**Two-jaw hydraulic rail grab for excavators**

**Who needs it**
- Track and lineside contractors with excavators of 14 to 25 t. They pick up rails, poles and sleepers, singly and in bundles, and now sling them by hand.
- Each grab is ordered for one customer's machine. The customer welds on their own bracket or rotator flange.

**What it must do**
- Carry 2,500 kg lying on the closed jaws.
- Open to at least 1.2 m clear, and close far enough to hold a single rail.
- Support the load over at least 0.85 m of its length.
- Squeeze with at least 30 kN anywhere in the travel.
- Close fully within 3 s.
- Close evenly: the gripping edges stay within 40 mm of each other's travel.
- Keep hold of the load if a hose bursts, and give way before it breaks if the boom forces the jaws.

**Fits and limits**
- Supply from the carrier: 250 bar, 60 l/min, two lines, into G 1/2 ports to ISO 1179-1.
- A flat, weldable steel top of at least 200 by 600 mm.
- Mass up to 750 kg without the bracket.
- At most 1.9 m long when open, 1.25 m wide and 1.2 m high in any position.

**Use**
- Outdoors in rain, mud and ballast dust, with up to 300 grips a shift.
- Greased by the operator. The joints and the hydraulics must come apart on site with hand tools and a puller.

**Volume and maker**
- 60 a year.
- The maker is a general steelwork and machine shop that cuts, forms, machines, welds and paints. Foundries, forges, heat treaters, platers, moulders and hydraulics dealers supply the rest.

## Design

**What the load asks of the jaws**

The load lies on the jaws, so each needs something long and smooth underneath. I choose a round bar 1,000 mm long, which doesn't gouge a pole and supports a rail over a full metre. Fingers would dig in better, but they mark the load and let a single rail tip between them.

I set the jaw pivots 500 mm apart and hang each bar 512 mm outward and 452 mm below its pivot when open. That leaves 1,404 mm between the bars. A swing of 65° brings them together, so even one rail can be held.

The payload lies on the closed bars, which then hang 190 mm inboard of their pivots. Half of it, 12.3 kN, at 190 mm is 2.3 kN m a jaw, and it tries to open them. The squeeze asks more: 30 kN at the closed bars, 656 mm below the pivots, is 20 kN m a jaw. The squeeze therefore sizes the hydraulics.

There is a worse case. If one jaw meets a buried sleeper and the other meets nothing, the stopped jaw takes everything. I size the linkage for that, and add a tenth for the boom forcing the jaws until a relief valve opens at 275 bar.

**One cylinder or two, and how to keep step**

One central cylinder would need a bore of 127 mm to match two of 90. It would also lie where the customer's bracket goes. With its axis 185 mm above the pivots and a beam of useful depth over it, the grab passes 1.2 m in height.

So I use two cylinders, each in a narrow housing at one end of the bars. A low beam joins the housings, and the frame is an H in plan. The mounting face lies 148 mm below the tops of the covers. The bracket must fit the 690 mm between the housings, and I accept that.

A cylinder for each jaw would let the easier jaw run ahead. Toothed segments would keep step, but at 500 mm centres they have a pitch radius of 250 mm and run open in ballast. I let both rams drive jaw A through 180 mm levers. Two links, 485 mm between pins on 85 mm cranks, turn jaw B the other way. The jaws stay within about 1.3°, or 16 mm at the bars.

A 90 mm piston at 250 bar pushes 159 kN. Its lever arm about the pivot is 141 mm open and 158 mm shut. Two rams shared by two jaws give about 25 kN m each when shut, or 37 kN at the bars. Open, it is 51 kN. The rams travel 192 mm of a 195 mm stroke, so the bars meet before the pistons reach the glands. At 60 l/min the rods move at about 80 mm/s, and the jaws shut in 2.4 s.

**Forces in the linkage**

With jaw B stopped alone, each link carries 159 × 174 / 80 = about 345 kN, in compression. Its 50 by 45 mm bar sees 153 MPa. Ram and link push jaw A the same way, so each of its pivots carries about 500 kN.

That makes the main pin the hardest-worked piece. From the middle of its seat to the middle of a bush is 53 mm: 250 kN × 53 mm / 12.2 cm³ = 1,090 MPa. The pressure crowds to the inner edges of the seats, so I estimate nearer 800 MPa. At 275 bar these become about 1,200 and 880. It has to be 42CrMo4, hardened to about 45 HRC and good for some 1,300 MPa.

Bronze would not last at these pressures. The hubs and eyes get case-hardened 16MnCr5 bushes, greased, which see 113 and 120 MPa in that rare case. The cylinders only rock by a few degrees on their base pins, at about 45 MPa, and there bronze is right.

**Arms, bars and frame**

Each arm is a box: two 15 mm cheeks closed by two 6 mm rolled strips. The cheeks are 450 HB wear plate, because the rod and link pins bear directly in them and the arms plough through ballast. A 140 by 12 mm cross tube ties the two arms, so that a load at one end of the bar still gets the force of both rams.

The bar is 120 by 12 mm tube. With one jaw stopped, up to 104 kN at mid-span over 762 mm gives 198 MPa, even if I ignore its built-in ends.

The frame can't relieve itself as the cylinders do. I take three times the payload, all at one housing: 74 kN at 438 mm, or 32 kN m in the middle of the beam. Two 20 mm walls carry that alone at 100 MPa. Side plates are 15 mm S355.

At 60 a year, and with each order a little different, patterns and forging dies make no sense. The structure is laser-cut plate, sawn tube and turned bosses, MAG welded. Cut holes have 0.4 mm of play over what is welded into them, so every boss and hub hangs on its fillets and must stand out far enough for them. The lock bosses stand out 12 mm for an 8 mm leg, though the leg drops to 4 mm where their slots run out. Welding pulls everything, so bores are finished afterwards, in line, with a portable borer.

**Keeping pins still and dust out**

The pivot and anchor pins have flatted heads in slotted bosses. Their lock nuts tighten on a shoulder that stands 2 mm clear of the boss, so the housing isn't squeezed onto the jaw. The six rod and link pins are held by a bolted fork over a flatted neck, and tapped M12 for a puller. The hubs have lip seals. The eyes have none and rely on fresh grease pushing the dirt out.

**Oil**

The barrel is 105 by 90 mm. At 275 bar its thinnest closed ring under oil, the 7 mm at the cap's seat, sees 27.5 × 45.5 / 7 = 179 MPa. The 50 mm rod is short enough that buckling doesn't matter.

A bought double over-centre valve sits on each cylinder, with no hose between it and the piston. If a hose bursts, both sides lock. The carrier's lines end in a small manifold on the side of the beam. From there four hoses rise through windows in the inner plates. Their bends are an estimated 70 to 90 mm in radius, too tight for ordinary hose, so I specify one that allows 65 mm. The tightest bend has to be measured over the whole travel; if it is under 65 mm, the hoses need another length or route.

**Putting it together**

The frame and jaws are welded, bored and painted, and the jaws are bushed. The links are pinned to jaw B, which slides in from its end. The cylinders are pinned to jaw A, which slides in from the other. Thrust washers, picked by thickness, go in beside each hub before its pin. Manifold and hoses come last.

In service the rod and link pins are drawn inboard: jaw A's link pins with the jaws open, the rest with them shut. Notches in the inner plates bare jaw B's pins, with only about 3 mm to spare by my estimate.

**Against the brief**

- Payload 2,500 kg on the closed jaws: met. Lying flat it asks about 15 kN of each ram's 159, and as a 300 mm pole wedged between the bars about twice that. Pinched between smooth bars, friction holds only 1,000 to 1,500 kg, so I allow 500 kg, half the lower figure. Heavier loads must be taken from below or under a rail's head, and the operator must be told. Telling won't stop a pole from falling, so a stainless sign, welded to the outer plate at each end of the grab, gives that limit and bans standing near the load. Before release, 1,000 kg must stay put between wet, muddy bars, tried with nobody near. If it slips, the bars need a surface that grips. A sign only tells, too, so the hazard stays open, and each customer must still be asked to keep people clear.
- Opening: met, 1,404 mm. Single rail: met, the bars touch.
- Support: met, 1,000 mm.
- Squeeze: met, 37 kN at the lowest point, and an estimated 34 after pin friction.
- Closing time: met, 2.4 s.
- Evenness: met, 16 mm plus up to about 10 of play.
- Burst hose and forced jaws: provided for, to be tested. Forced jaws push their oil out through the carrier's port relief, so the customer has yet to confirm one set to 275 bar or less. The arms have no sum yet: one alone may take the bar's 104 kN and a tenth more, which must be worked out before release. At the relief pressure the hub bushes can see 125 MPa and the eye bushes 132, both above the 120 I like, so they need longer bushes, or proof that this pair of steels bears more.
- Top face: met, 220 by 690 mm. Ports: met, two G 1/2.
- Mass: met on an estimate of 648 kg, to be weighed.
- Size: met. It is 1,644 mm long and 1,086 wide over the pin heads. It is tallest at 1,056 mm, as the bars pass under their pivots.
- 300 grips a shift in rain, mud and dust: to be tested, with the unsealed eyes first. Fatigue isn't shown: welds, main pins and the barrels' port holes have to be calculated, for a life in years that the buyer has yet to name.
- Greasing: each of the twelve joints has a nipple; reaching them with a gun is to be tested.
- Joints and hydraulics apart on site: to be tested on the first grab, with the 3 mm at the notches first.
- 60 a year: the processes suit it, with welding jigs but no patterns or dies. The hours of welding and boring are still to be checked against the shop's. Not costed.

design.py (build123d, millimetres) builds the pieces and their assembly, and ends with product, the parts list, where each made piece names the folder of its shop programs. Its other words: bodies: what moves as one, the first standing still; joins: how the copies of a body hold; joints: a tree, each at 0 in the pose drawn; stops: copies that meet at the end of a range; loops: pins that close a linkage; cables: drawn only; order: each copy with the way it comes from, and how far; show: about six seconds of the product at work; stands: false if it is held, hung or bolted down; mounted: what a wall, door or bench holds; part_of: the larger machine; carries: the load of its use; yearly: how many are made in a year; spec: the ratings, loads, sizes and flows of such a product; drives: what moves each axis; tools: tool points with their payload. Part 1 of 2:

FILE: design.py
"""Two-jaw hydraulic rail grab for excavators of 14 to 25 t, drawn open.

Two cylinders, one in each housing, push the levers of jaw A; two timing links turn jaw B the other way.
X is the way the jaws open and Y runs along the bars. Heights count from the jaw pivots.
"""
import math

from build123d import *


def polar(radius, angle):
    return Vector(radius * math.cos(math.radians(angle)), radius * math.sin(math.radians(angle)))


def bearing(vector):
    return math.degrees(math.atan2(vector.Y, vector.X))


def corner_angle(a, b, opposite):
    """The angle between the sides a and b of a triangle."""
    return math.degrees(math.acos((a * a + b * b - opposite * opposite) / (2 * a * b)))


# ---- Axes and linkage
PIVOT_X = 250
LANE = 438  # middle of a housing, its arms, link and cylinder
ANCHOR = Vector(256, 185)  # cylinder's base pin
BAR_AT = Vector(512, -452)  # gripping bar, outward from its pivot
TUBE_AT = Vector(202, 70)  # cross tube, likewise
CRANK_R, CRANK_A_ANGLE = 85, 250  # link pins from their pivots
LINK_L = 485
LEVER_R = 180
CYLINDER_L, STROKE = 408, 195  # pin to pin, retracted

# ---- Frame
PLATE_T, HOUSING_GAP = 15, 156
PLATE_TOP, PLATE_FOOT = 305, -80
PLATE_UPPER_X, PLATE_UPPER_R = 290, 100
PLATE_LOWER, PLATE_LOWER_R = Vector(319, -41), 38
NOTCH = ((308, 135, 40), (248, 102, 25), (248, 48, 20), (313, 48, 20))  # x, z, radius; with the jaws shut, it bares jaw B's link pin and its keeper bolt
WINDOW_AT, WINDOW_L, WINDOW_H, WINDOW_R = Vector(163, 256), 150, 68, 25
COVER_T, COVER_X, COVER_BOW, COVER_R = 8, 229, 30, 20
BELLY_T, BELLY_W = 10, 210
BEAM_W, BEAM_TOP = 220, 165
HEAD_T, WALL_T, RIB_T = 25, 20, 15
RIB_YS, RIB_SNIPE = (-240, -80, 80, 240), 20
GUSSET_T, GUSSET_X, GUSSET_Y, GUSSET_NOSE, GUSSET_TOE = 10, 68, 105, 10, 4
SHELF_T, SHELF_W, SHELF_TOP = 6, 90, 100
WEB_TOP, WEB_SLOT_W, WEB_SLOT_H, WEB_SLOT_R = 95, 96, 96, 15  # the link passes through
DRAIN_D = 12
WELD_PLAY = 0.4  # a cut hole over what is welded into it
BOSS_D, LOCK_PROUD = 65, 12
NUT_PROUD = 10  # the land for a nut boss's fillet weld
BOSS_FLANGE_D, ANCHOR_SPIGOT_D = 85, 58
LOCK_PLAY = 0.6  # a slot over the flats that it locks
EDGE = 1  # lead-in chamfer
SIGN_W, SIGN_H, SIGN_T, SIGN_Z = 300, 180, 3, 130  # on each outer plate, clear of the bosses; masked while the frame is painted

# ---- Jaws, outward from the pivot
ARM_W, CHEEK_T, STRIP_T = 114, 15, 6
SHOULDER_AT, SHOULDER_R, BACK_SLOPE, BACK_LEAN = Vector(230, -63), 222, 20, 12.5
THROAT_AT, THROAT_R, THROAT_SLOPE, THROAT_LEAN = Vector(246, -88), 75, 19, 22.5
BACK_RUN, THROAT_RUN = 140, 96  # straight part of each strip at the root
LUG_R = 40
HEEL_X, HEEL_R = 32, 50
RELIEF_AT, RELIEF_R = Vector(115, -80), 36
BREAST_AT, BREAST_R = Vector(-70, 10), 60  # deepens the drive lever
ROOT_R, LEVER_BLEND_R, CRANK_BLEND_R, BLEND_RUN = 55, 45, 20, 150
PAD_R = 20  # round the keeper bolt of jaw B
BAR_D, BAR_WALL, BAR_L = 120, 12, 1000
CAP_T, CAP_SUNK = 10, 4
TUBE_D, TUBE_WALL = 140, 12
VENT_D = 6  # opens each tube into an arm, and drains the bars underneath
HUB_D, HUB_SPIGOT_D, HUB_BORE, HUB_L = 80, 75, 60, 132  # its shoulders space the cheeks, and its ends stand out for their fillet welds

# ---- Pins and bushes
PIN_D, ANCHOR_PIN_D, LUG_PIN_D = 50, 40, 45
PIN_PLAY = 0.15  # it comes off the pin; pressing a bush in takes about 0.05 of it
PIN_FLOAT, SLEEVE_ROOM = 2, 2  # for what welding draws: along a pin, and on each side of a base sleeve
PIN_HEAD_D, PIN_HEAD_T, PIN_FLATS, FLATS_RUN_OUT = 58, 8, 40, 1
PIN_LEAD = 3  # eases a pin through its seals
PIN_THREAD, PIN_PITCH, PIN_THREAD_L = 24, 2, 31
RELIEF_W, RELIEF_DEPTH = 4, 1.5  # thread run-out
NECK_W, NECK_DEPTH, PIN_RELIEF_W, UNDERCUT_R, UNDERCUT_RAMP = 3, 0.5, 6, 0.8, 30  # undercuts for grinding and threading
CENTRE_D = 5  # centre hole
WASHER_D, PIVOT_WASHER_D, WASHER_HOLE, WASHER_T = 50, 60, 25, 4
NUT_AF, NUT_H, NUT_HEX_H = 36, 24, 16  # DIN 985 M24
LUG_FLATS, LUG_TANG_L = 35, 4  # a spanner on the outboard end turns a lug pin into line with its keeper
LUG_NECK_FLATS, LUG_NECK_W, LUG_COLLAR_T, LUG_LEAD = 24, 6.5, 6, 2
PULLER_TAP = (12, 20, 10.2, 25)  # in each lug pin: thread, its depth, tap drill, its depth
KEEPER_T, KEEPER_W, KEEPER_PRONG, KEEPER_REACH, KEEPER_TAIL_R, KEEPER_R = 6, 70, 20, 48, 18, 3
KEEPER_HOLE, KEEPER_BOLT, KEEPER_BOLT_L = 13.5, 12, 20
KEEPER_ANGLE = 35  # from each link pin to its bolt, outward and up
KEEPER_WASHER, MANIFOLD_WASHER = (19.5, 13, 2), (13.5, 8.7, 2.5)  # wedge-lock pairs, DIN 25201: outside, bore, height
BUSH_D, BUSH_L, BUSH_FLANGE_D, BUSH_FLANGE_T = 48, 50, 58, 3  # in the base sleeves
HUB_BUSH_L, HUB_BUSH_SUNK, EYE_BUSH_L = 45, 10, 33  # hardened, two in each hub and eye, with a grease room between them
PRESS = 0.08  # a bush over its H7 seat
GROOVE_W, GROOVE_DEPTH = 5, 0.8  # grease groove
DIRT_SEAL_W, DIRT_LIP = 4, 0.8
THRUST_T, THRUST_PLAY, FLOAT = 3, 0.5, 0.5  # each thrust or link washer is picked from sheet of 1.5 to 5, to leave this float
EYE_D, EYE_BORE = 75, 53
LINK_T, LINK_H = 50, 45
NIPPLE_D, NIPPLE_L, NIPPLE_AF, SPOT_D, SPOT_DEPTH = 10, 5.5, 11, 14, 1  # DIN 71412 A, M10 x 1
HUB_A_NIPPLE, HUB_B_NIPPLE, ROD_EYE_NIPPLE = 85, -70, 45  # the way each points
SLEEVE_NIPPLE = -40
GUARD_D, GUARD_BORE, GUARD_S, GUARD_L = 30, 22, 27, 14  # the ring round that nipple, from GUARD_S off the sleeve's axis

# ---- Cylinder; stations (_S) count from the base pin
SLEEVE_D = 60
BORE, BARREL_D, ROD_D = 90, 105, 50
ROD_UNDER = 0.08  # the rod is ground so much under size, and its chrome brings it to f7
CAP_S, BARREL_S, FLOOR_S, MOUTH_S = 23, 38, 48, 354
BEVEL_W, ROOT_FACE = 4, 0.5  # the cap's weld fills a 60 degree groove through the whole wall, backed by the spigot
CAP_SEAT_D, CAP_SEAT_L, CAP_SEAT_RAMP = 91, 22, 2  # takes the spigot, and lets the hone run out
GLAND_THREAD, FINE_PITCH, MOUTH_THREAD_L, MOUTH_LEAD = 95, 2, 24, 4
PORT_S, PORT_HOLE = (60, 305), 8
PORT_BOSS_D, PORT_BOSS_H, PORT_SEAT = 28, 20, 2
PISTON_L, PISTON_D, PISTON_NOSE_D, PISTON_NOSE_L = 56, 89.4, 70, 16
GUIDE_T, GUIDE_W, GUIDE_AT, GUIDE_GAP = 1.5, 9.7, (19, 43.3), 3  # split bearing bands
SEAL_GROOVE_D, SEAL_W, SEAL_AT, SEAL_T, SEAL_CORD = 74.5, 6.3, 32.85, 3.2, 5.3  # ISO 7425-1 groove
ROD_THREAD, ROD_THREAD_L, ROD_SPIGOT_D, ROD_SPIGOT_L, ROD_SUNK = 30, 35, 32, 15, 2
ROD_CORD, ROD_GROOVE_D, ROD_GROOVE_W, ROD_GROOVE_AT = 3, 27, 6.8, 43  # pressed from either side, the O-ring lies between two back-up rings
ROD_BEVEL, ROD_LEAD, EYE_FLAT = 7, 4, 33
LOCK_SCREW, LOCK_SCREW_L, GLAND_SCREW, GLAND_SCREW_L = 6, 16, 5, 5  # set screws of piston and gland
SPANNER_D, SPANNER_DEPTH, PISTON_PCD, GLAND_PCD = 8, 7, 54, 78  # holes for a pin spanner
GLAND_NOSE_D, GLAND_NOSE_L, GLAND_LAND_L, GLAND_FLANGE_T, GLAND_BORE = 82, 11, 23, 8, 50.4
GLAND_CORD, GLAND_GROOVE_D, GLAND_GROOVE_W, GLAND_GROOVE_AT, BACKUP_T = 3.5, 84, 6, 15, 1.4
ROD_GUIDE_W, ROD_GUIDE_AT = 25, 5
CUP_D, CUP_H, CUP_GROOVE_W, CUP_AT = 60, 7, 8, 38  # ISO 5597 groove
WIPER_D, WIPER_W, WIPER_AT, WIPER_MOUTH, WIPER_LIP = 58, 5, 55, 55, 0.4
SEAT_PLAY, SEAL_PLAY = 0.1, 0.2  # a spigot under its bore, a ring under its groove

# ---- Oil lines
G38, G38_PITCH, G12, G12_PITCH = 16.66, 1.337, 20.96, 1.814  # ISO 228 threads in ISO 1179-1 ports
G38_PORT, G12_PORT = (G38, 15, 15.25, 19), (G12, 17, 19, 21)  # thread, its depth, tap drill, its depth
MANIFOLD_X, MANIFOLD_L, MANIFOLD_W, MANIFOLD_H, GALLERY_PITCH = 162, 74, 70, 46, 38
GALLERY_D, GALLERY_Z = 10, 21
SUPPLY_STAGGER, SUPPLY_SPOT_D = 22, 34  # the supply ports stand askew, so that a 27 spanner passes between their fittings; wide faces of ISO 1179-1
MANIFOLD_SCREW, MANIFOLD_SCREW_L, MANIFOLD_SCREW_Y, SHELF_HOLE = 8, 20, 20, 9
MANIFOLD_TAP = (MANIFOLD_SCREW, 17, 6.8, 21)
FITTING_AF, STUD_L, ADAPTOR_HEX, CONE_L, OIL_WAY = 22, 12, 9, 11, 8
HOSE_D, SWIVEL_L, SWIVEL_GRIP, FERRULE_D, HOSE_END_L = 19, 19, 9.5, 24.5, 58
VALVE_W, VALVE_H, VALVE_BACK, VALVE_FRONT, VALVE_PORTS = 40, 32, 22, 105, (28, 80)  # from its banjo bolt
CARTRIDGE_AF, CARTRIDGE_L, CARTRIDGE_THREAD, CARTRIDGE_STUD, CARTRIDGE_PITCH = 24, 30, 20, 9, 30
ADJUSTER_D, ADJUSTER_NUT_AF, ADJUSTER_NUT_H = 8, 13, 5  # sets the relief pressure
BONDED_D, BONDED_WEB, BONDED_BORE, BONDED_T, BONDED_LIP = 23.8, 19.63, 17.28, 2.03, 0.3
BANJO_HEAD, BANJO_BORE, BANJO_ROOM, BANJO_D = 7, 17, 21, 28
PIPE_D, PIPE_WALL, PIPE_SEAT, PIPE_GRIP = 12, 2, 17, 18  # ISO 8434-1 12L


# ---- What follows from these
def crank_b_angle(swing):
    """Where the link holds the crank of jaw B, when jaw A has swung so far."""
    reach = PIVOT_A + polar(CRANK_R, CRANK_A_ANGLE + swing) - PIVOT_B
    return bearing(reach) % 360 - corner_angle(CRANK_R, reach.length, LINK_L)


PIVOT_Z = BAR_D / 2 - BAR_AT.Y
PIVOT_A, PIVOT_B = Vector(-PIVOT_X, 0), Vector(PIVOT_X, 0)
LINK_PIN_A = PIVOT_A + polar(CRANK_R, CRANK_A_ANGLE)
LINK_PIN_B = PIVOT_B + polar(CRANK_R, crank_b_angle(0))
LEVER_ANGLE = bearing(ANCHOR - PIVOT_A) + corner_angle(LEVER_R, (ANCHOR - PIVOT_A).length, CYLINDER_L)
ROD_PIN = PIVOT_A + polar(LEVER_R, LEVER_ANGLE)
LINK_ANGLE, CYLINDER_ANGLE = bearing(LINK_PIN_B - LINK_PIN_A), bearing(ROD_PIN - ANCHOR)
EVEN_SWING = bearing(BAR_AT) + math.degrees(math.acos((BAR_D / 2 - PIVOT_X) / BAR_AT.length))  # until the bars meet
LAG = EVEN_SWING - crank_b_angle(0) + crank_b_angle(EVEN_SWING)  # of jaw B, by then
SWING, SWING_B = EVEN_SWING + LAG / 2, EVEN_SWING - LAG / 2
RAM_TRAVEL = (PIVOT_A + polar(LEVER_R, LEVER_ANGLE + SWING) - ANCHOR).length - CYLINDER_L
HOUSING_W = HOUSING_GAP + 2 * PLATE_T
BEAM_L = 2 * LANE - HOUSING_W
WALL_H = BEAM_TOP - HEAD_T - PLATE_FOOT
ARM_GAP = ARM_W - 2 * CHEEK_T
BOSS_FLANGE_T = (HOUSING_GAP - HUB_L) / 2 - THRUST_T - FLOAT
EYE_W = ARM_GAP - 2 * (THRUST_T + FLOAT)  # washers locate each link in jaw B; the other eyes float in this room
TUBE_L = 2 * LANE + ARM_GAP
LEG_LEAN = (BACK_LEAN + THROAT_LEAN) / 2
PIN_SEAT = HOUSING_W / 2 + LOCK_PROUD - PIN_HEAD_T
PIN_L = PIN_SEAT + HOUSING_W / 2 + NUT_PROUD + PIN_FLOAT
LUG_TOP, LUG_TIP = LUG_NECK_W + LUG_COLLAR_T, -ARM_W - LUG_TANG_L
SLEEVE_L = HOUSING_GAP - 2 * (BUSH_FLANGE_T + SLEEVE_ROOM)
WELD_ROOT_D = CAP_SEAT_D + 2 * ROOT_FACE
SUPPLY_PORTS = [(side * GALLERY_PITCH / 2, side * SUPPLY_STAGGER / 2) for side in (-1, 1)]
GLAND_S = FLOOR_S + PISTON_L + STROKE
GLAND_NECK = MOUTH_S - GLAND_S
GLAND_L = GLAND_NECK + GLAND_FLANGE_T
BARREL_L = MOUTH_S - BARREL_S
GLAND_SCREW_S = MOUTH_S - MOUTH_THREAD_L / 2
ROD_GROUND_D = ROD_D - ROD_UNDER
ROD_TAIL = PISTON_L - ROD_SUNK
ROD_L = CYLINDER_L - EYE_FLAT - FLOOR_S - ROD_SUNK
PORT_TOP = BARREL_D / 2 - PORT_SEAT + PORT_BOSS_H
VALVE_AXIS = PORT_TOP + BONDED_T + VALVE_H / 2
BANJO_L = VALVE_H + 2 * BONDED_T + STUD_L
PIPE_S = PORT_S[0] + VALVE_FRONT + PIPE_SEAT
PIPE_L = PORT_S[1] - PIPE_SEAT - PIPE_S
CARTRIDGE_YS = (0, -CARTRIDGE_PITCH)
SWIVEL_AT = ADAPTOR_HEX + CONE_L - SWIVEL_GRIP

UP = (Align.CENTER, Align.CENTER, Align.MIN)
DOWN = (Align.CENTER, Align.CENTER, Align.MAX)


# ---- Outlines and tools that several pieces share
def rounded(corners):
    """A polygon through (x, y, radius), each corner rounded by its radius."""
    with BuildSketch() as shape:
        Polygon(*[(x, y) for x, y, _ in corners], align=None)
        for x, y, radius in corners:
            if radius:
                fillet(shape.vertices().sort_by_distance((x, y, 0))[0], radius)
    return shape.sketch


def wrapped(circles):
    """The outline that a belt takes anticlockwise round (centre, radius); a negative radius is a hollow, 0 a corner."""
    following = circles[1:] + circles[:1]
    runs = []
    for (a, ra), (b, rb) in zip(circles, following):
        outward = bearing(b - a) - math.degrees(math.acos((ra - rb) / (b - a).length))
        runs.append((a + polar(ra, outward), b + polar(rb, outward)))
    with BuildSketch() as shape:
        with BuildLine():
            for (start, end), (onward, _), (_, radius) in zip(runs, runs[1:] + runs[:1], following):
                Line(start, end)
                if radius:
                    TangentArc(end, onward, tangent=end - start)
        make_face()
    return shape.sketch


def flatted(diameter, across):
    """A circle with two flats."""
    with BuildSketch() as shape:
        Circle(diameter / 2)
        Rectangle(across, diameter + 2, mode=Mode.INTERSECT)
    return shape.sketch


def half_section(*points):
    """The half section (radius, z) of a round piece."""
    with BuildSketch(Plane.XZ) as shape:
        Polygon(*points, align=None)
    return shape.sketch


def ring(outside, bore, length):
    with BuildPart() as part:
        with BuildSketch():
            Circle(outside / 2)
            Circle(bore / 2, mode=Mode.SUBTRACT)
        extrude(amount=length)
    return part.part


def hexagon(across, z=0):
    with BuildSketch(Plane.XY.offset(z)) as shape:
        RegularPolygon(across / 2, 6, major_radius=False, rotation=30)
    return shape.sketch


def drill_point(diameter):
    return diameter / 2 * math.tan(math.radians(20))


def tapped_hole(thread, depth, drill, drill_depth):
    """The room of a blind tapped hole, from z = 0 down."""
    with BuildPart() as hole:
        revolve(half_section((0, 0), (0, -drill_depth - drill_point(drill)), (drill / 2, -drill_depth), (drill / 2, -depth), (thread / 2, -depth), (thread / 2, 0)), Axis.Z)
    return hole.part


def end_rims(part):
    """The round edges at both ends of a piece."""
    rims = part.edges().filter_by(GeomType.CIRCLE).group_by(Axis.Z)
    return rims[0] + rims[-1]


def o_ring(bore, cord):
    with BuildPart() as part:
        Torus((bore + cord) / 2, cord / 2)
    return part.part


# ---- Frame
def side_outline(notch=()):
    right = [(BELLY_W / 2, PLATE_FOOT, 0), (PLATE_LOWER.X, PLATE_LOWER.Y, PLATE_LOWER_R), *reversed(notch), (PLATE_UPPER_X, PLATE_TOP, PLATE_UPPER_R)]
    return rounded(right + [(-x, z, radius) for x, z, radius in reversed(right)])


def side_plate(notch=()):
    with BuildPart() as plate:
        extrude(side_outline(notch), PLATE_T)
        with Locations(PIVOT_A, PIVOT_B):
            Hole((BOSS_D + WELD_PLAY) / 2)
        with Locations(ANCHOR):
            Hole((ANCHOR_SPIGOT_D + WELD_PLAY) / 2)
    return plate.part


def make_outer_plate():
    return side_plate()


def make_inner_plate():
    with BuildPart() as plate:
        add(side_plate(NOTCH))
        with BuildSketch():  # hose window
            with Locations(WINDOW_AT):
                RectangleRounded(WINDOW_L, WINDOW_H, WINDOW_R)
        extrude(amount=PLATE_T, mode=Mode.SUBTRACT)
    return plate.part


def make_cover():
    half = HOUSING_W / 2
    with BuildPart() as cover:
        with BuildSketch() as outline:
            with BuildLine():
                Polyline((COVER_X, half), (-COVER_X, half), (-COVER_X, -half), (COVER_X, -half))
                ThreePointArc((COVER_X, -half), (COVER_X + COVER_BOW, 0), (COVER_X, half))
            make_face()
            fillet(outline.vertices().group_by(Axis.X)[-1], COVER_R)
        extrude(amount=COVER_T)
    return cover.part


def make_belly_plate():
    with BuildPart() as plate:
        Box(BELLY_W, 2 * LANE + HOUSING_W, BELLY_T, align=UP)
        Hole(DRAIN_D / 2)  # drains and vents the beam
    return plate.part


def make_head_plate():
    with BuildPart() as plate:
        Box(BEAM_W, BEAM_L, HEAD_T, align=UP)
    return plate.part


def make_beam_wall():
    with BuildPart() as wall:
        Box(WALL_H, BEAM_L, WALL_T, align=UP)
    return wall.part


def make_beam_rib():
    with BuildPart() as rib:
        with BuildSketch() as outline:
            Rectangle(BEAM_W - 2 * WALL_T, WALL_H)
            chamfer(outline.vertices(), RIB_SNIPE)
        extrude(amount=RIB_T)
    return rib.part


def make_gusset():
    with BuildPart() as gusset:
        with BuildSketch():
            Polygon((0, 0), (GUSSET_X, 0), (GUSSET_X, GUSSET_NOSE), (GUSSET_TOE, GUSSET_Y), (0, GUSSET_Y), align=None)
        extrude(amount=GUSSET_T)
    return gusset.part


def make_shelf():
    with BuildPart() as shelf:
        Box(SHELF_W, BEAM_L, SHELF_T, align=UP)
        with Locations((MANIFOLD_X - (BEAM_W + SHELF_W) / 2, 0)):
            with GridLocations(0, 2 * MANIFOLD_SCREW_Y, 1, 2):
                Hole(SHELF_HOLE / 2)
    return shelf.part


def make_housing_web():
    with BuildPart() as web:
        with BuildSketch() as outline:
            with Locations(((WEB_TOP + PLATE_FOOT) / 2, 0)):
                Rectangle(WEB_TOP - PLATE_FOOT, HOUSING_GAP)
            chamfer(outline.vertices().group_by(Axis.X)[0], RIB_SNIPE)
            RectangleRounded(WEB_SLOT_H, WEB_SLOT_W, WEB_SLOT_R, mode=Mode.SUBTRACT)
        extrude(amount=RIB_T)
    return web.part


def pivot_boss(proud):
    """Stands in a side plate from z = 0 to PLATE_T, its thrust flange inside the housing."""
    with BuildPart() as boss:
        Cylinder(BOSS_D / 2, PLATE_T + proud, align=UP)
        Cylinder(BOSS_FLANGE_D / 2, BOSS_FLANGE_T, align=DOWN)
        Hole(PIN_D / 2)
        chamfer(end_rims(boss), EDGE)
    return boss.part


def anchor_boss(proud):
    """Flush with the inside of a side plate at z = 0, its shoulder outside."""
    with BuildPart() as boss:
        Cylinder(ANCHOR_SPIGOT_D / 2, PLATE_T, align=UP)
        with Locations((0, 0, PLATE_T)):
            Cylinder(BOSS_D / 2, proud, align=UP)
        Hole(ANCHOR_PIN_D / 2)
        chamfer(end_rims(boss), EDGE)
    return boss.part


def with_lock(blank):
    """The slot that keeps a pin's flatted head from turning."""
    with BuildPart() as boss:
        add(blank)
        with BuildSketch(Plane.XY.offset(PLATE_T + LOCK_PROUD)):
            Rectangle(PIN_FLATS + LOCK_PLAY, 2 * BOSS_D)
        extrude(amount=-PIN_HEAD_T, mode=Mode.SUBTRACT)
    return boss.part


def make_pivot_lock_boss():
    return with_lock(pivot_boss(LOCK_PROUD))


def make_pivot_nut_boss():
    return pivot_boss(NUT_PROUD)


def make_anchor_lock_boss():
    return with_lock(anchor_boss(LOCK_PROUD))


def make_anchor_nut_boss():
    return anchor_boss(NUT_PROUD)


# ---- Jaws: each arm is a box of two cheeks and two strips, and all four are welded to the bar
def leg_length(centre, radius, lean):
    """From the end of a bend, down the leg, to the face of the bar."""
    to_bar, down = BAR_AT - centre - polar(radius, lean), polar(1, lean - 90)
    return to_bar.dot(down) - math.sqrt((BAR_D / 2) ** 2 - to_bar.cross(down).Z ** 2)


BACK_EDGE_R, THROAT_EDGE_R = SHOULDER_R - STRIP_T, THROAT_R + STRIP_T
BACK_LEG, THROAT_LEG = leg_length(SHOULDER_AT, BACK_EDGE_R, BACK_LEAN), leg_length(THROAT_AT, THROAT_EDGE_R, THROAT_LEAN)


def on_root(centre, radius, slope, run):
    return centre + polar(radius, slope + 90) - polar(run, slope)


def on_leg(centre, radius, lean, run):
    return centre + polar(radius, lean) + polar(run, lean - 90)


def seen_from_jaw_a(point):
    return Vector(PIVOT_A.X - point.X, point.Y)


LEVER_PINS = [seen_from_jaw_a(ROD_PIN), seen_from_jaw_a(LINK_PIN_A)]
CRANK_PINS = [LINK_PIN_B - PIVOT_B]
LEVER_BOLTS = [pin + polar(KEEPER_REACH, angle) for pin, angle in zip(LEVER_PINS, (-LEVER_ANGLE, KEEPER_ANGLE))]
CRANK_BOLTS = [CRANK_PINS[0] + polar(KEEPER_REACH, KEEPER_ANGLE)]


def blend(radius):
    """The hollow in which the back of an arm ends."""
    return on_root(SHOULDER_AT, BACK_EDGE_R + radius, BACK_SLOPE, BLEND_RUN), -radius


LEVER_ROOT = [blend(LEVER_BLEND_R), (LEVER_PINS[0], LUG_R), (BREAST_AT, BREAST_R), (LEVER_PINS[1], LUG_R), (RELIEF_AT, -RELIEF_R),
              (on_root(THROAT_AT, THROAT_EDGE_R, THROAT_SLOPE, THROAT_RUN), 0)]
HEEL_EDGE = on_root(THROAT_AT, THROAT_EDGE_R + HEEL_R, THROAT_SLOPE, 0)
CRANK_ROOT = [blend(CRANK_BLEND_R), (CRANK_BOLTS[0], PAD_R), (CRANK_PINS[0], LUG_R), (Vector(0, 0), ROOT_R),
              (HEEL_EDGE - polar((HEEL_EDGE.X - HEEL_X) / polar(1, THROAT_SLOPE).X, THROAT_SLOPE), HEEL_R)]


def cheek_outline(root, inner):
    """The hook that all cheeks share, with the root of one jaw. The cross tube passes through the inner cheek."""
    hook = [(THROAT_AT, -THROAT_EDGE_R), (on_leg(THROAT_AT, THROAT_EDGE_R, THROAT_LEAN, THROAT_LEG), 0), (on_leg(SHOULDER_AT, BACK_EDGE_R, BACK_LEAN, BACK_LEG), 0), (SHOULDER_AT, BACK_EDGE_R)]
    with BuildSketch() as outline:
        add(wrapped(hook + root))
        with Locations(BAR_AT):
            Circle(BAR_D / 2, mode=Mode.SUBTRACT)
        Circle((HUB_SPIGOT_D + WELD_PLAY) / 2, mode=Mode.SUBTRACT)
        if inner:
            with Locations(TUBE_AT):
                Circle((TUBE_D + WELD_PLAY) / 2, mode=Mode.SUBTRACT)
    return outline.sketch


def cheek(root, pins, bolts=()):
    """The lug pins bear in the wear plate itself; the inner cheek is tapped for their keeper bolts."""
    with BuildPart() as plate:
        extrude(cheek_outline(root, inner=bool(bolts)), CHEEK_T)
        with Locations(*pins):
            Hole(LUG_PIN_D / 2)
        if bolts:
            with Locations(*bolts):
                Hole(KEEPER_BOLT / 2)
    return plate.part


def make_outer_lever_cheek():
    return cheek(LEVER_ROOT, LEVER_PINS)


def make_inner_lever_cheek():
    return cheek(LEVER_ROOT, LEVER_PINS, LEVER_BOLTS)


def make_outer_crank_cheek():
    return cheek(CRANK_ROOT, CRANK_PINS)


def make_inner_crank_cheek():
    return cheek(CRANK_ROOT, CRANK_PINS, CRANK_BOLTS)


BACK_STRIP = (SHOULDER_AT, BACK_EDGE_R, BACK_SLOPE, BACK_RUN, BACK_LEAN, BACK_LEG)
THROAT_STRIP = (THROAT_AT, THROAT_R, THROAT_SLOPE, THROAT_RUN, THROAT_LEAN, THROAT_LEG)


def strip(centre, radius, slope, run, lean, leg):
    """Straight along the root, rolled to this inside radius, straight down the leg."""
    with BuildPart() as band:
        with BuildSketch():
            with BuildLine():
                for r in (radius, radius + STRIP_T):
                    Line(on_root(centre, r, slope, run), on_root(centre, r, slope, 0))
                    CenterArc(centre, r, lean, slope + 90 - lean)
                    Line(on_leg(centre, r, lean, 0), on_leg(centre, r, lean, leg))
                Line(on_root(centre, radius, slope, run), on_root(centre, radius + STRIP_T, slope, run))
                Line(on_leg(centre, radius, lean, leg), on_leg(centre, radius + STRIP_T, lean, leg))
            make_face()
        extrude(amount=ARM_W / 2, both=True)
    return band.part


def make_back_strip():
    return strip(*BACK_STRIP)


def make_throat_strip():
    return strip(*THROAT_STRIP)


def vented_tube(diameter, wall, length, drained=False):
    with BuildPart() as tube:
        with BuildSketch():
            Circle(diameter / 2)
            Circle(diameter / 2 - wall, mode=Mode.SUBTRACT)
        extrude(amount=length / 2, both=True)
        with BuildSketch(Plane.YZ):
            with GridLocations(0, 2 * LANE, 1, 2):
                Circle(VENT_D / 2)
        extrude(amount=diameter, both=drained, mode=Mode.SUBTRACT)
    return tube.part


def make_cross_tube():
    return vented_tube(TUBE_D, TUBE_WALL, TUBE_L)


def make_gripping_bar():
    return vented_tube(BAR_D, BAR_WALL, BAR_L, drained=True)


def make_bar_cap():
    with BuildPart() as cap:
        Cylinder((BAR_D - WELD_PLAY) / 2 - BAR_WALL, CAP_T, align=UP)
    return cap.part


def greased_sleeve(diameter, bore, length, nipple=0, spigot=None):
    """A seat for bushes, with a tapped hole for its nipple, so many degrees from +X; with a spigot, it stands between two cheeks."""
    with BuildPart() as sleeve:
        Cylinder((spigot or diameter) / 2, length)
        if spigot:
            Cylinder(diameter / 2, ARM_GAP)
        Hole(bore / 2)
        chamfer(end_rims(sleeve), EDGE)
        with Locations(Plane(origin=polar(diameter / 2, nipple), z_dir=polar(1, nipple))):
            Cylinder(SPOT_D / 2, 2 * SPOT_DEPTH, mode=Mode.SUBTRACT)
            Cylinder(NIPPLE_D / 2, diameter / 2, align=DOWN, mode=Mode.SUBTRACT)
    return sleeve.part


def make_hub():
    return greased_sleeve(HUB_D, HUB_BORE, HUB_L, spigot=HUB_SPIGOT_D)


# ---- Pins, bushes and links
def undercut(radius, depth, width, shoulder):
    """Corners (radius, z, rounding) from a shoulder down to the round below it."""
    return [(radius - depth, shoulder, UNDERCUT_R), (radius - depth, shoulder - width + depth / math.tan(math.radians(UNDERCUT_RAMP)), 0), (radius, shoulder - width, 0)]


def headed_pin(diameter):
    """The head stands on z = 0; the nut tightens on the shoulder at the far end of the shank."""
    r, head, thread, tip = (diameter - PIN_PLAY) / 2, PIN_HEAD_D / 2, PIN_THREAD / 2, -PIN_L - PIN_THREAD_L
    with BuildPart() as pin:
        with BuildSketch(Plane.XZ):
            add(rounded([(0, PIN_HEAD_T, 0), (head - EDGE, PIN_HEAD_T, 0), (head, PIN_HEAD_T - EDGE, 0), (head, 0, 0), *undercut(r, NECK_DEPTH, NECK_W, 0),
                         (r, -PIN_L + PIN_LEAD, 0), (r - EDGE, -PIN_L, 0), *undercut(thread, RELIEF_DEPTH, PIN_RELIEF_W, -PIN_L),
                         (thread, tip + RELIEF_DEPTH, 0), (thread - RELIEF_DEPTH, tip, 0), (CENTRE_D / 2, tip, 0), (0, tip + CENTRE_D / 2, 0)][::-1]))
        revolve(axis=Axis.Z)
        extrude(beside_flats(PIN_FLATS, -FLATS_RUN_OUT), PIN_HEAD_T + FLATS_RUN_OUT, mode=Mode.SUBTRACT)
    return pin.part


def beside_flats(across, z, turn=0):
    """What a pair of flats takes off a pin."""
    with BuildSketch(Plane.XY.offset(z)) as waste:
        with PolarLocations(across, 2, turn):
            Rectangle(across, 2 * across)
    return waste.sketch


def make_main_pin():
    return headed_pin(PIN_D)


def make_anchor_pin():
    return headed_pin(ANCHOR_PIN_D)


def make_lug_pin():
    """Goes in from inboard; z = 0 is the face of the inner cheek, on which the keeper straddles its neck."""
    with BuildPart() as pin:
        with Locations((0, 0, LUG_TIP)):
            Cylinder((LUG_PIN_D - PIN_PLAY) / 2, LUG_TOP - LUG_TIP, align=UP)
        chamfer(pin.edges().group_by(Axis.Z)[0], LUG_LEAD)
        chamfer(pin.edges().group_by(Axis.Z)[-1], EDGE)
        extrude(beside_flats(LUG_FLATS, LUG_TIP), LUG_TANG_L, mode=Mode.SUBTRACT)
        extrude(beside_flats(LUG_NECK_FLATS, 0, 90), LUG_NECK_W, mode=Mode.SUBTRACT)
        with Locations((0, 0, LUG_TOP)):
            add(tapped_hole(*PULLER_TAP), mode=Mode.SUBTRACT)
    return pin.part


def make_pin_washer():
    return ring(WASHER_D, WASHER_HOLE, WASHER_T)


def make_pivot_washer():
    return ring(PIVOT_WASHER_D, WASHER_HOLE, WASHER_T)


def make_thrust_washer():
    return ring(HUB_SPIGOT_D, PIN_D + THRUST_PLAY, THRUST_T)


def make_link_washer():
    return ring(EYE_D, LUG_PIN_D + THRUST_PLAY, THRUST_T)


def make_keeper():
    """A fork that keeps a lug pin from sliding and from turning."""
    half, slot = KEEPER_W / 2, LUG_NECK_FLATS + LOCK_PLAY
    with BuildPart() as keeper:
        with BuildSketch():
            add(wrapped([(Vector(KEEPER_REACH, 0), KEEPER_TAIL_R), *[(Vector(x, y * (half - KEEPER_R)), KEEPER_R) for x, y in (
                (KEEPER_PRONG, 1), (KEEPER_R - KEEPER_PRONG, 1), (KEEPER_R - KEEPER_PRONG, -1), (KEEPER_PRONG, -1))]]))
            add(flatted(LUG_PIN_D + 2 * LOCK_PLAY, slot), rotation=90, mode=Mode.SUBTRACT)
            Rectangle(LUG_PIN_D, slot, align=(Align.MAX, Align.CENTER), mode=Mode.SUBTRACT)
        extrude(amount=KEEPER_T)
        with Locations((KEEPER_REACH, 0)):
            Hole(KEEPER_HOLE / 2)
    return keeper.part


def make_flanged_bush():
    with BuildPart() as bush:
        Cylinder((BUSH_D + PRESS) / 2, BUSH_L, align=DOWN)
        Cylinder(BUSH_FLANGE_D / 2, BUSH_FLANGE_T, align=UP)
        Hole(ANCHOR_PIN_D / 2)
        chamfer(end_rims(bush), EDGE / 2)
        with Locations((0, 0, -(BUSH_L + GROOVE_W) / 2)):  # grease groove
            Cylinder(ANCHOR_PIN_D / 2 + GROOVE_DEPTH, GROOVE_W, align=UP, mode=Mode.SUBTRACT)
    return bush.part


def hard_bush(seat, pin, length):
    with BuildPart() as bush:
        Cylinder((seat + PRESS) / 2, length, align=DOWN)
        Hole(pin / 2)
        chamfer(end_rims(bush), EDGE / 2)
    return bush.part


def make_hub_bush():
    return hard_bush(HUB_BORE, PIN_D, HUB_BUSH_L)


def make_eye_bush():
    return hard_bush(EYE_BORE, LUG_PIN_D, EYE_BUSH_L)


def make_link_bar():
    with BuildPart() as bar:
        with BuildSketch():
            Rectangle(LINK_L, LINK_H)
            with GridLocations(LINK_L, 0, 2, 1):
                Circle(EYE_D / 2, mode=Mode.SUBTRACT)
        extrude(amount=LINK_T)
    return bar.part


def make_link_eye():
    return greased_sleeve(EYE_D, EYE_BORE, EYE_W)


# ---- Cylinder: +Z runs toward the rod, the ports face +X
def make_base_sleeve():
    return greased_sleeve(SLEEVE_D, BUSH_D, SLEEVE_L)


def make_nipple_guard():
    with BuildPart() as guard:
        add(ring(GUARD_D, GUARD_BORE, GUARD_L))
        chamfer(guard.edges().group_by(Axis.Z)[-1].sort_by(SortBy.RADIUS)[-1], EDGE)
        with Locations((0, 0, -GUARD_S)):  # the sleeve's saddle
            Cylinder(SLEEVE_D / 2, 2 * GUARD_D, rotation=(90, 0, 0), mode=Mode.SUBTRACT)
    return guard.part


def make_base_cap():
    r, spigot, rim, floor = BARREL_D / 2, CAP_SEAT_D / 2 - SEAT_PLAY, BARREL_S - CAP_S, FLOOR_S - CAP_S
    with BuildPart() as cap:
        revolve(half_section((0, 0), (r - EDGE, 0), (r, EDGE), (r, rim - BEVEL_W), (WELD_ROOT_D / 2, rim), (spigot, rim), (spigot, floor - EDGE), (spigot - EDGE, floor), (0, floor)), Axis.Z)
        with Locations((0, 0, -CAP_S)):  # the sleeve's saddle
            Cylinder(SLEEVE_D / 2, 2 * BARREL_D, rotation=(90, 0, 0), mode=Mode.SUBTRACT)
    return cap.part


def make_barrel():
    r, bore, thread, run_out = BARREL_D / 2, BORE / 2, GLAND_THREAD / 2, BARREL_L - MOUTH_THREAD_L - RELIEF_W
    with BuildPart() as barrel:
        revolve(half_section((bore, CAP_SEAT_L + CAP_SEAT_RAMP), (CAP_SEAT_D / 2, CAP_SEAT_L), (CAP_SEAT_D / 2, 0), (WELD_ROOT_D / 2, 0), (r, BEVEL_W), (r, BARREL_L),
                             (thread, BARREL_L), (thread, run_out), (thread - RELIEF_DEPTH, run_out), (bore, run_out - MOUTH_LEAD)), Axis.Z)
        with Locations(*[Plane.YZ.offset(r) * Pos(0, s - BARREL_S) for s in PORT_S]):
            Cylinder((PORT_BOSS_D + WELD_PLAY) / 2, 2 * PORT_SEAT, mode=Mode.SUBTRACT)
            Cylinder(PORT_HOLE / 2, r, align=DOWN, mode=Mode.SUBTRACT)
        with Locations(Plane.YZ.offset(r) * Pos(0, GLAND_SCREW_S - BARREL_S)):  # for the set screw that locks the gland, on the dry side of its O-ring
            Cylinder(GLAND_SCREW / 2, r, align=DOWN, mode=Mode.SUBTRACT)
    return barrel.part


def make_port_boss():
    with BuildPart() as boss:
        Cylinder(PORT_BOSS_D / 2, PORT_BOSS_H, align=UP)
        chamfer(end_rims(boss), EDGE / 2)
        with Locations((0, 0, PORT_BOSS_H)):
            CounterBoreHole(G38_PORT[2] / 2, G38 / 2, G38_PORT[1])
    return boss.part


def make_piston():
    with BuildPart() as piston:
        Cylinder(PISTON_NOSE_D / 2, PISTON_NOSE_L, align=UP)
        with Locations((0, 0, PISTON_NOSE_L)):
            Cylinder(PISTON_D / 2, PISTON_L - PISTON_NOSE_L, align=UP)
        with Locations((0, 0, PISTON_L)):
            CounterBoreHole(ROD_THREAD / 2, ROD_SPIGOT_D / 2, ROD_SPIGOT_L + ROD_SUNK)
        chamfer(piston.edges().group_by(Axis.Z)[-1], EDGE)
        with Locations(*[(0, 0, z) for z in GUIDE_AT]):
            add(ring(BARREL_D, BORE - 2 * GUIDE_T, GUIDE_W), mode=Mode.SUBTRACT)
        with Locations((0, 0, SEAL_AT)):
            add(ring(BARREL_D, SEAL_GROOVE_D, SEAL_W), mode=Mode.SUBTRACT)
        with GridLocations(0, PISTON_PCD, 1, 2):
            Cylinder(SPANNER_D / 2, SPANNER_DEPTH, align=UP, mode=Mode.SUBTRACT)
        with BuildSketch(Plane.YZ):  # for the set screw that locks it
            with Locations((0, PISTON_NOSE_L / 2)):
                Circle(LOCK_SCREW / 2)
        extrude(amount=PISTON_NOSE_D, mode=Mode.SUBTRACT)
    return piston.part


def make_rod():
    thread, spigot, r, step = ROD_THREAD / 2, (ROD_SPIGOT_D - SEAT_PLAY) / 2, ROD_GROUND_D / 2, ROD_TAIL - ROD_SPIGOT_L
    with BuildPart() as rod:
        revolve(half_section((0, CENTRE_D / 2), (CENTRE_D / 2, 0), (thread - RELIEF_DEPTH, 0), (thread, RELIEF_DEPTH), (thread, ROD_THREAD_L), (thread - RELIEF_DEPTH, ROD_THREAD_L),
                             (thread - RELIEF_DEPTH, step), (thread, step), (spigot, step + EDGE), (spigot, ROD_TAIL), (r - EDGE, ROD_TAIL), (r, ROD_TAIL + ROD_LEAD),
                             (r, ROD_L - ROD_BEVEL), (r - ROD_BEVEL, ROD_L), (0, ROD_L)), Axis.Z)
        with Locations((0, 0, ROD_GROOVE_AT)):
            add(ring(ROD_D, ROD_GROOVE_D, ROD_GROOVE_W), mode=Mode.SUBTRACT)
    return rod.part


def make_rod_eye():
    with BuildPart() as eye:
        add(greased_sleeve(EYE_D, EYE_BORE, EYE_W, ROD_EYE_NIPPLE))
        split(bisect_by=Plane.YZ.offset(-EYE_FLAT))  # the rod is welded to this flat
    return eye.part


def make_gland():
    nose, land, thread, r, start = GLAND_NOSE_D / 2, (BORE - SEAT_PLAY) / 2, GLAND_THREAD / 2, BARREL_D / 2, GLAND_NOSE_L + GLAND_LAND_L
    with BuildPart() as gland:
        revolve(half_section((GLAND_BORE / 2, 0), (nose, 0), (nose, GLAND_NOSE_L), (land - EDGE, GLAND_NOSE_L), (land, GLAND_NOSE_L + EDGE), (land, start), (thread - RELIEF_DEPTH, start),
                             (thread, start + RELIEF_DEPTH), (thread, GLAND_NECK - RELIEF_W), (thread - RELIEF_DEPTH, GLAND_NECK - RELIEF_W), (thread - RELIEF_DEPTH, GLAND_NECK), (r, GLAND_NECK),
                             (r, GLAND_L - EDGE), (r - EDGE, GLAND_L), (WIPER_MOUTH / 2, GLAND_L), (WIPER_MOUTH / 2, WIPER_AT), (GLAND_BORE / 2, WIPER_AT)), Axis.Z)
        with Locations((0, 0, GLAND_GROOVE_AT)):
            add(ring(BARREL_D, GLAND_GROOVE_D, GLAND_GROOVE_W), mode=Mode.SUBTRACT)
        for z, diameter, width in ((ROD_GUIDE_AT, ROD_D + 2 * GUIDE_T, ROD_GUIDE_W), (CUP_AT, CUP_D, CUP_GROOVE_W), (WIPER_AT, WIPER_D, WIPER_W)):
            with Locations((0, 0, z)):
                Cylinder(diameter / 2, width, align=UP, mode=Mode.SUBTRACT)
        with Locations((0, 0, GLAND_L)):
            with GridLocations(0, GLAND_PCD, 1, 2):
                Hole(SPANNER_D / 2, SPANNER_DEPTH)
    return gland.part


def make_rod_pipe():
    return ring(PIPE_D, PIPE_D - 2 * PIPE_WALL, PIPE_L)


def make_manifold():
    with BuildPart() as block:
        Box(MANIFOLD_L, MANIFOLD_W, MANIFOLD_H, align=UP)
        for x, y in SUPPLY_PORTS:  # one gallery opens the grab, the other shuts it
            with Locations((x, 0, GALLERY_Z)):
                Cylinder(GALLERY_D / 2, MANIFOLD_W, rotation=(90, 0, 0), mode=Mode.SUBTRACT)
            with Locations(*[Location((x, side * MANIFOLD_W / 2, GALLERY_Z), (-90 * side, 0, 0)) for side in (-1, 1)]):
                add(tapped_hole(*G38_PORT), mode=Mode.SUBTRACT)
            with Locations((x, y, MANIFOLD_H)):
                add(tapped_hole(*G12_PORT), mode=Mode.SUBTRACT)
                Hole(SUPPLY_SPOT_D / 2, SPOT_DEPTH)
        with Locations(*[Location((0, side * MANIFOLD_SCREW_Y, 0), (180, 0, 0)) for side in (-1, 1)]):
            add(tapped_hole(*MANIFOLD_TAP), mode=Mode.SUBTRACT)
    return block.part


# ---- Bought parts
def make_warning_sign():  # its engraved letters are left out
    with BuildPart() as sign:
        Box(SIGN_W, SIGN_H, SIGN_T, align=UP)
    return sign.part


def make_pin_nut():
    with BuildPart() as nut:
        extrude(hexagon(NUT_AF), NUT_HEX_H)
        revolve(half_section((0, 0), (NUT_AF / 2, 0), (NUT_AF * 0.6, 2), (NUT_AF * 0.6, NUT_HEX_H - 2), (NUT_AF / 2, NUT_HEX_H), (0, NUT_HEX_H)), Axis.Z, mode=Mode.INTERSECT)
        Cylinder(NUT_AF / 2 - 1, NUT_H, align=UP)
        fillet(nut.edges().group_by(Axis.Z)[-1], 3)
        Hole(PIN_THREAD / 2)
    return nut.part


def make_keeper_bolt():
    with BuildPart() as bolt:
        extrude(hexagon(18), 7.5)
        Cylinder(KEEPER_BOLT / 2, KEEPER_BOLT_L, align=DOWN)
    return bolt.part


def make_manifold_screw():
    with BuildPart() as screw:
        Cylinder(6.5, MANIFOLD_SCREW, align=UP)
        Cylinder(MANIFOLD_SCREW / 2, MANIFOLD_SCREW_L, align=DOWN)
        extrude(hexagon(6, MANIFOLD_SCREW), -4.4, mode=Mode.SUBTRACT)
    return screw.part


def make_keeper_lock_washer():  # both halves as one ring, without their cams
    return ring(*KEEPER_WASHER)


def make_manifold_lock_washer():  # likewise
    return ring(*MANIFOLD_WASHER)


def set_screw(diameter, length, socket):
    with BuildPart() as screw:
        Cylinder(diameter / 2, length, align=DOWN)
        chamfer(screw.edges().group_by(Axis.Z)[0], 0.6)
        extrude(hexagon(diameter / 2), -socket, mode=Mode.SUBTRACT)
    return screw.part


def make_piston_lock_screw():
    return set_screw(LOCK_SCREW, LOCK_SCREW_L, 3.5)


def make_gland_lock_screw():
    return set_screw(GLAND_SCREW, GLAND_SCREW_L, 2)


def make_grease_nipple():
    with BuildPart() as nipple:
        extrude(hexagon(NIPPLE_AF), 3)
        revolve(half_section((0, -NIPPLE_L), (NIPPLE_D / 2, -NIPPLE_L), (NIPPLE_D / 2, 0), (3, 0), (3, 3), (2.45, 4.4), (2.45, 5.8), (3.25, 6.8), (3.25, 7.9), (1.6, 10.5), (0, 10.5)), Axis.Z)
        with Locations((0, 0, -NIPPLE_L)):
            Cylinder(1.25, NIPPLE_L + 3, align=UP, mode=Mode.SUBTRACT)
    return nipple.part


def make_dirt_seal():  # its steel case and its lip as one
    r, case, w = PIN_D / 2, HUB_BORE / 2, DIRT_SEAL_W
    with BuildPart() as seal:  # the lip points out of the hub, so that old grease passes and dust doesn't
        revolve(half_section((r + 1.5, -w), (case, -w), (case, 0), (r + 3, 0), (r + 2.6, -w / 2), (r + 0.6, 0), (r - DIRT_LIP, -0.5)), Axis.Z)
    return seal.part


def make_piston_seal():
    return ring(BORE, BORE - 2 * SEAL_T, SEAL_W - SEAL_PLAY)


def make_piston_seal_o_ring():
    return o_ring(SEAL_GROOVE_D, SEAL_CORD)


def guide_band(outside, bore, groove):
    with BuildPart() as band:
        add(ring(outside, bore, groove - SEAL_PLAY))
        with Locations((0, bore / 2, 0)):
            Box(GUIDE_GAP, 4 * GUIDE_T, 2 * groove, mode=Mode.SUBTRACT)
    return band.part


def make_piston_guide_ring():
    return guide_band(BORE - 0.05, BORE - 2 * GUIDE_T, GUIDE_W)


def make_rod_o_ring():
    return o_ring(ROD_GROOVE_D, ROD_CORD)


def make_rod_back_up_ring():  # its scarf cut is left out
    return ring(ROD_SPIGOT_D - 0.05, ROD_GROOVE_D, BACKUP_T)


def make_gland_o_ring():
    return o_ring(GLAND_GROOVE_D, GLAND_CORD)


def make_back_up_ring():  # its scarf cut is left out
    return ring(BORE - 0.05, GLAND_GROOVE_D, BACKUP_T)


def make_rod_guide_ring():
    return guide_band(ROD_D + 2 * GUIDE_T, ROD_D + 0.05, ROD_GUIDE_W)


def make_rod_seal():
    r, w = ROD_D / 2, (CUP_D - ROD_D) / 2
    with BuildPart() as seal:  # the heel lies on z = 0; the lips open to +Z and stand over groove and rod
        revolve(half_section(*[(r + across * w, along * CUP_H) for across, along in (
            (0.07, 0), (0.93, 0), (0.95, 0.4), (1.12, 0.82), (0.92, 1), (0.7, 1), (0.5, 0.55), (0.3, 1), (0.08, 1), (-0.12, 0.82), (0.05, 0.4))]), Axis.Z)
    return seal.part


def make_wiper():
    r = ROD_D / 2
    with BuildPart() as wiper:
        revolve(half_section((r + 0.5, 0), (WIPER_D / 2, 0), (WIPER_D / 2, WIPER_W), (r + 2.2, WIPER_W), (r + 0.8, WIPER_W + 3.5), (r - WIPER_LIP, WIPER_W + 3.5), (r, WIPER_W + 2)), Axis.Z)
    return wiper.part

def make_holding_valve():  # its poppets, springs and pilot ways are left out
    """Double over-centre valve, a cartridge for each side of the piston; it is turned over for the other housing."""
    with BuildPart() as valve:
        with Locations((0, -CARTRIDGE_PITCH / 2, -VALVE_BACK)):
            Box(VALVE_H, VALVE_W + CARTRIDGE_PITCH, VALVE_BACK + VALVE_FRONT, align=UP)
        chamfer(valve.edges().filter_by(Axis.Z), 1.5)
        with Locations(*[(0, y, -VALVE_BACK) for y in CARTRIDGE_YS]):
            Cylinder(CARTRIDGE_THREAD / 2, CARTRIDGE_STUD + 1, align=UP, mode=Mode.SUBTRACT)
        Cylinder(BANJO_BORE / 2, VALVE_H, rotation=(0, 90, 0), mode=Mode.SUBTRACT)
        Cylinder(BANJO_ROOM / 2, VALVE_H / 2, rotation=(0, 90, 0), mode=Mode.SUBTRACT)
        with Locations(*[Location((0, VALVE_W / 2, z), (-90, 0, 0)) for z in VALVE_PORTS], (0, 0, VALVE_FRONT)):
            Cylinder(G38 / 2, G38_PORT[1], align=DOWN, mode=Mode.SUBTRACT)
            Cylinder(OIL_WAY / 2 - 0.5, VALVE_W / 2 + 2, align=DOWN, mode=Mode.SUBTRACT)
        for start, end in ((0, VALVE_PORTS[0]), (VALVE_PORTS[1], VALVE_FRONT)):
            with Locations((0, 0, start - OIL_WAY / 2)):
                Cylinder(OIL_WAY / 2, end - start + OIL_WAY, align=UP, mode=Mode.SUBTRACT)
    return valve.part


def make_valve_cap():
    with BuildPart() as cap:
        Cylinder(CARTRIDGE_AF / 2 + 1, 4, align=UP)
        extrude(hexagon(CARTRIDGE_AF, 4), CARTRIDGE_L / 2)
        extrude(hexagon(ADJUSTER_NUT_AF, 4 + CARTRIDGE_L / 2), ADJUSTER_NUT_H)
        Cylinder(ADJUSTER_D / 2, CARTRIDGE_L, align=UP)
        chamfer(cap.edges().group_by(Axis.Z)[-1], EDGE)
        Cylinder(CARTRIDGE_THREAD / 2, CARTRIDGE_STUD, align=DOWN)
    return cap.part


def make_banjo_bolt():
    with BuildPart() as bolt:
        Cylinder(BONDED_D / 2, 1.5, align=UP)
        extrude(hexagon(FITTING_AF, 1.5), BANJO_HEAD - 1.5)
        Cylinder(G38 / 2, BANJO_L, align=DOWN)
        with Locations((0, 0, -BANJO_L)):
            Cylinder(GALLERY_D / 2, BANJO_L - VALVE_H / 3, align=UP, mode=Mode.SUBTRACT)
        with Locations((0, 0, -BONDED_T - VALVE_H / 2)):
            Cylinder(OIL_WAY / 2, 2 * G38, rotation=(0, 90, 0), mode=Mode.SUBTRACT)
    return bolt.part


def make_bonded_seal_ring():
    return ring(BONDED_D, BONDED_WEB, BONDED_T)


def make_bonded_seal_lip():
    r, web = BONDED_BORE / 2, BONDED_WEB / 2 - 0.01
    crest, fall = r + (web - r) / 4, (r + web) / 2
    with BuildPart() as lip:
        revolve(half_section((r, 0.3 * BONDED_T), (crest, -BONDED_LIP), (fall, -BONDED_LIP), (web, 0), (web, BONDED_T), (fall, BONDED_T + BONDED_LIP), (crest, BONDED_T + BONDED_LIP), (r, 0.7 * BONDED_T)), Axis.Z)
    return lip.part


def pipe_end():
    """Nut and cutting ring of a pipe coupling, PIPE_SEAT from z = 0."""
    with BuildPart() as end:
        Cylinder(9, PIPE_SEAT + PIPE_GRIP, align=UP)
        extrude(hexagon(FITTING_AF, PIPE_SEAT + PIPE_GRIP), -15)
        Hole(OIL_WAY / 2)
        with Locations((0, 0, PIPE_SEAT + PIPE_GRIP)):
            Hole(PIPE_D / 2, PIPE_GRIP)
    return end.part


def make_pipe_coupling():
    with BuildPart() as coupling:
        add(pipe_end())
        extrude(hexagon(FITTING_AF), ADAPTOR_HEX)
        Cylinder(G38 / 2, STUD_L, align=DOWN)
        Hole(OIL_WAY / 2)
    return coupling.part


def make_banjo_coupling():
    with BuildPart() as coupling:
        Cylinder(BANJO_D / 2, VALVE_H, rotation=(0, 90, 0))
        add(pipe_end())
        Cylinder(OIL_WAY / 2, PIPE_SEAT, align=UP, mode=Mode.SUBTRACT)
        Cylinder(BANJO_BORE / 2, VALVE_H, rotation=(0, 90, 0), mode=Mode.SUBTRACT)
        Cylinder(BANJO_ROOM / 2, VALVE_H / 2, rotation=(0, 90, 0), mode=Mode.SUBTRACT)
    return coupling.part


def make_adaptor():
    top = ADAPTOR_HEX + CONE_L
    with BuildPart() as adaptor:
        extrude(hexagon(FITTING_AF), ADAPTOR_HEX)
        revolve(half_section((0, -STUD_L), (G38 / 2, -STUD_L), (G38 / 2, top), (0, top)), Axis.Z)
        with Locations((0, 0, top)):
            CounterSinkHole(OIL_WAY / 2, 7, counter_sink_angle=60)
    return adaptor.part


def make_hose_end():
    r, ferrule, cone = FERRULE_D / 2, SWIVEL_L + 5, (7 - OIL_WAY / 2) / math.tan(math.radians(30))
    with BuildPart() as end:
        extrude(hexagon(FITTING_AF), SWIVEL_L)
        revolve(half_section((0, SWIVEL_L), (9, SWIVEL_L), (9, ferrule), (r - 1, ferrule), (r, ferrule + 1), (r, HOSE_END_L - 1), (r - 1, HOSE_END_L), (0, HOSE_END_L)), Axis.Z)
        with Locations(*[(0, 0, ferrule + z) for z in (9, 20)]):  # crimp marks
            add(ring(2 * FERRULE_D, FERRULE_D - 1.2, 3), mode=Mode.SUBTRACT)
        revolve(half_section((0, 0), (G38 / 2, 0), (G38 / 2, SWIVEL_GRIP + 1), (7, SWIVEL_GRIP + 1), (7, SWIVEL_GRIP), (OIL_WAY / 2, SWIVEL_GRIP - cone), (0, SWIVEL_GRIP - cone)), Axis.Z, mode=Mode.SUBTRACT)
        Hole(OIL_WAY / 2)
    return end.part


# ---- Places. A side is -1 (near) or 1 (far); a jaw is -1 (A) or 1 (B); copies count near before far, A before B.
SIDES = (-1, 1)
ARMS = [(jaw, side) for jaw in SIDES for side in SIDES]
PIVOTS = [(Vector(jaw * PIVOT_X, 0), side) for jaw, side in ARMS]
ANCHORS = [(ANCHOR, side) for side in SIDES]
LUGS = [(point, side) for point in (LINK_PIN_A, LINK_PIN_B, ROD_PIN) for side in SIDES]
KEEPER_TURNS = [turn for turn in (180 - KEEPER_ANGLE, KEEPER_ANGLE, LEVER_ANGLE + 180) for _ in SIDES]
HUB_TURNS = [HUB_A_NIPPLE if jaw < 0 else HUB_B_NIPPLE for jaw, _ in ARMS]
LINK_EYE_TURNS = [LINK_ANGLE + (180 if jaw < 0 else 0) for jaw, _ in ARMS]
SLEEVE_TURN = CYLINDER_ANGLE - 90 + SLEEVE_NIPPLE
LEVEL = Pos(0, 0, PIVOT_Z)


def across(point, side, y=0, way=1, turn=0):
    """On a pin's axis, y outboard of the middle of that side's housing; +Z points outboard (way 1) or inboard, +X is turned up from level."""
    return Pos(point.X, side * (LANE + y), PIVOT_Z + point.Y) * Rot(0, -turn, 0) * Rot(-90 * side * way, 0, 0)


def upright(y, thickness):
    """A plate that stands in the XZ plane, its middle at y."""
    return Pos(0, y + thickness / 2, 0) * Rot(90, 0, 0)


def on_jaw(jaw, y, thickness=0):
    return Pos(jaw * PIVOT_X, y, PIVOT_Z) * Rot(0, 0, 90 - 90 * jaw) * upright(0, thickness)


def on_cylinder(side, s=0, h=0):
    """At station s, h above the cylinder's axis."""
    return Pos(ANCHOR.X, side * LANE, PIVOT_Z + ANCHOR.Y) * Rot(0, 90 - CYLINDER_ANGLE, 0) * Pos(h, 0, s)


def on_port(side, s, h):
    return on_cylinder(side, s, h) * Rot(0, 90, 0)


def nipple_on(point, side, diameter, turn):
    return across(point + polar(diameter / 2 - SPOT_DEPTH, turn), side, turn=turn) * Rot(0, 90, 0)


KEEPERS = [across(point, side, -ARM_W / 2, -1, turn) for (point, side), turn in zip(LUGS, KEEPER_TURNS)]
VALVES = [on_cylinder(side, PORT_S[0], VALVE_AXIS) * Rot(0, 0, 90 + 90 * side) for side in SIDES]
MANIFOLD = LEVEL * Pos(MANIFOLD_X, 0, SHELF_TOP)
MANIFOLD_PORTS = [MANIFOLD * Pos(x, side * MANIFOLD_W / 2, GALLERY_Z) * Rot(-90 * side, 0, 0) for side in SIDES for x in (GALLERY_PITCH / 2, -GALLERY_PITCH / 2)]
MANIFOLD_SEATS = [MANIFOLD * Pos(0, side * MANIFOLD_SCREW_Y, -SHELF_T) * Rot(180, 0, 0) for side in SIDES]
VALVE_INLETS = [valve * Pos(0, VALVE_W / 2, z) * Rot(-90, 0, 0) for valve in VALVES for z in VALVE_PORTS]
SEAL_PLACES = [on_port(side, s, h) for side in SIDES for s in PORT_S for h in (PORT_TOP, VALVE_AXIS + VALVE_H / 2)]

if __name__ == "__main__":
    outer_plate, inner_plate, cover, wall, rib, gusset, web = make_outer_plate(), make_inner_plate(), make_cover(), make_beam_wall(), make_beam_rib(), make_gusset(), make_housing_web()
    pivot_lock, pivot_nut, anchor_lock, anchor_nut = make_pivot_lock_boss(), make_pivot_nut_boss(), make_anchor_lock_boss(), make_anchor_nut_boss()
    outer_lever, inner_lever, outer_crank, inner_crank = make_outer_lever_cheek(), make_inner_lever_cheek(), make_outer_crank_cheek(), make_inner_crank_cheek()
    back, throat, tube, bar, bar_cap, hub = make_back_strip(), make_throat_strip(), make_cross_tube(), make_gripping_bar(), make_bar_cap(), make_hub()
    main_pin, washer, nut, lug_pin, keeper, keeper_bolt = make_main_pin(), make_pin_washer(), make_pin_nut(), make_lug_pin(), make_keeper(), make_keeper_bolt()
    anchor_pin, pivot_washer, thrust_washer, hub_bush, guard = make_anchor_pin(), make_pivot_washer(), make_thrust_washer(), make_hub_bush(), make_nipple_guard()
    bush, eye_bush, dirt_seal, nipple, link_bar, link_eye = make_flanged_bush(), make_eye_bush(), make_dirt_seal(), make_grease_nipple(), make_link_bar(), make_link_eye()
    sleeve, base_cap, barrel, port_boss, gland, piston, rod, rod_eye = make_base_sleeve(), make_base_cap(), make_barrel(), make_port_boss(), make_gland(), make_piston(), make_rod(), make_rod_eye()
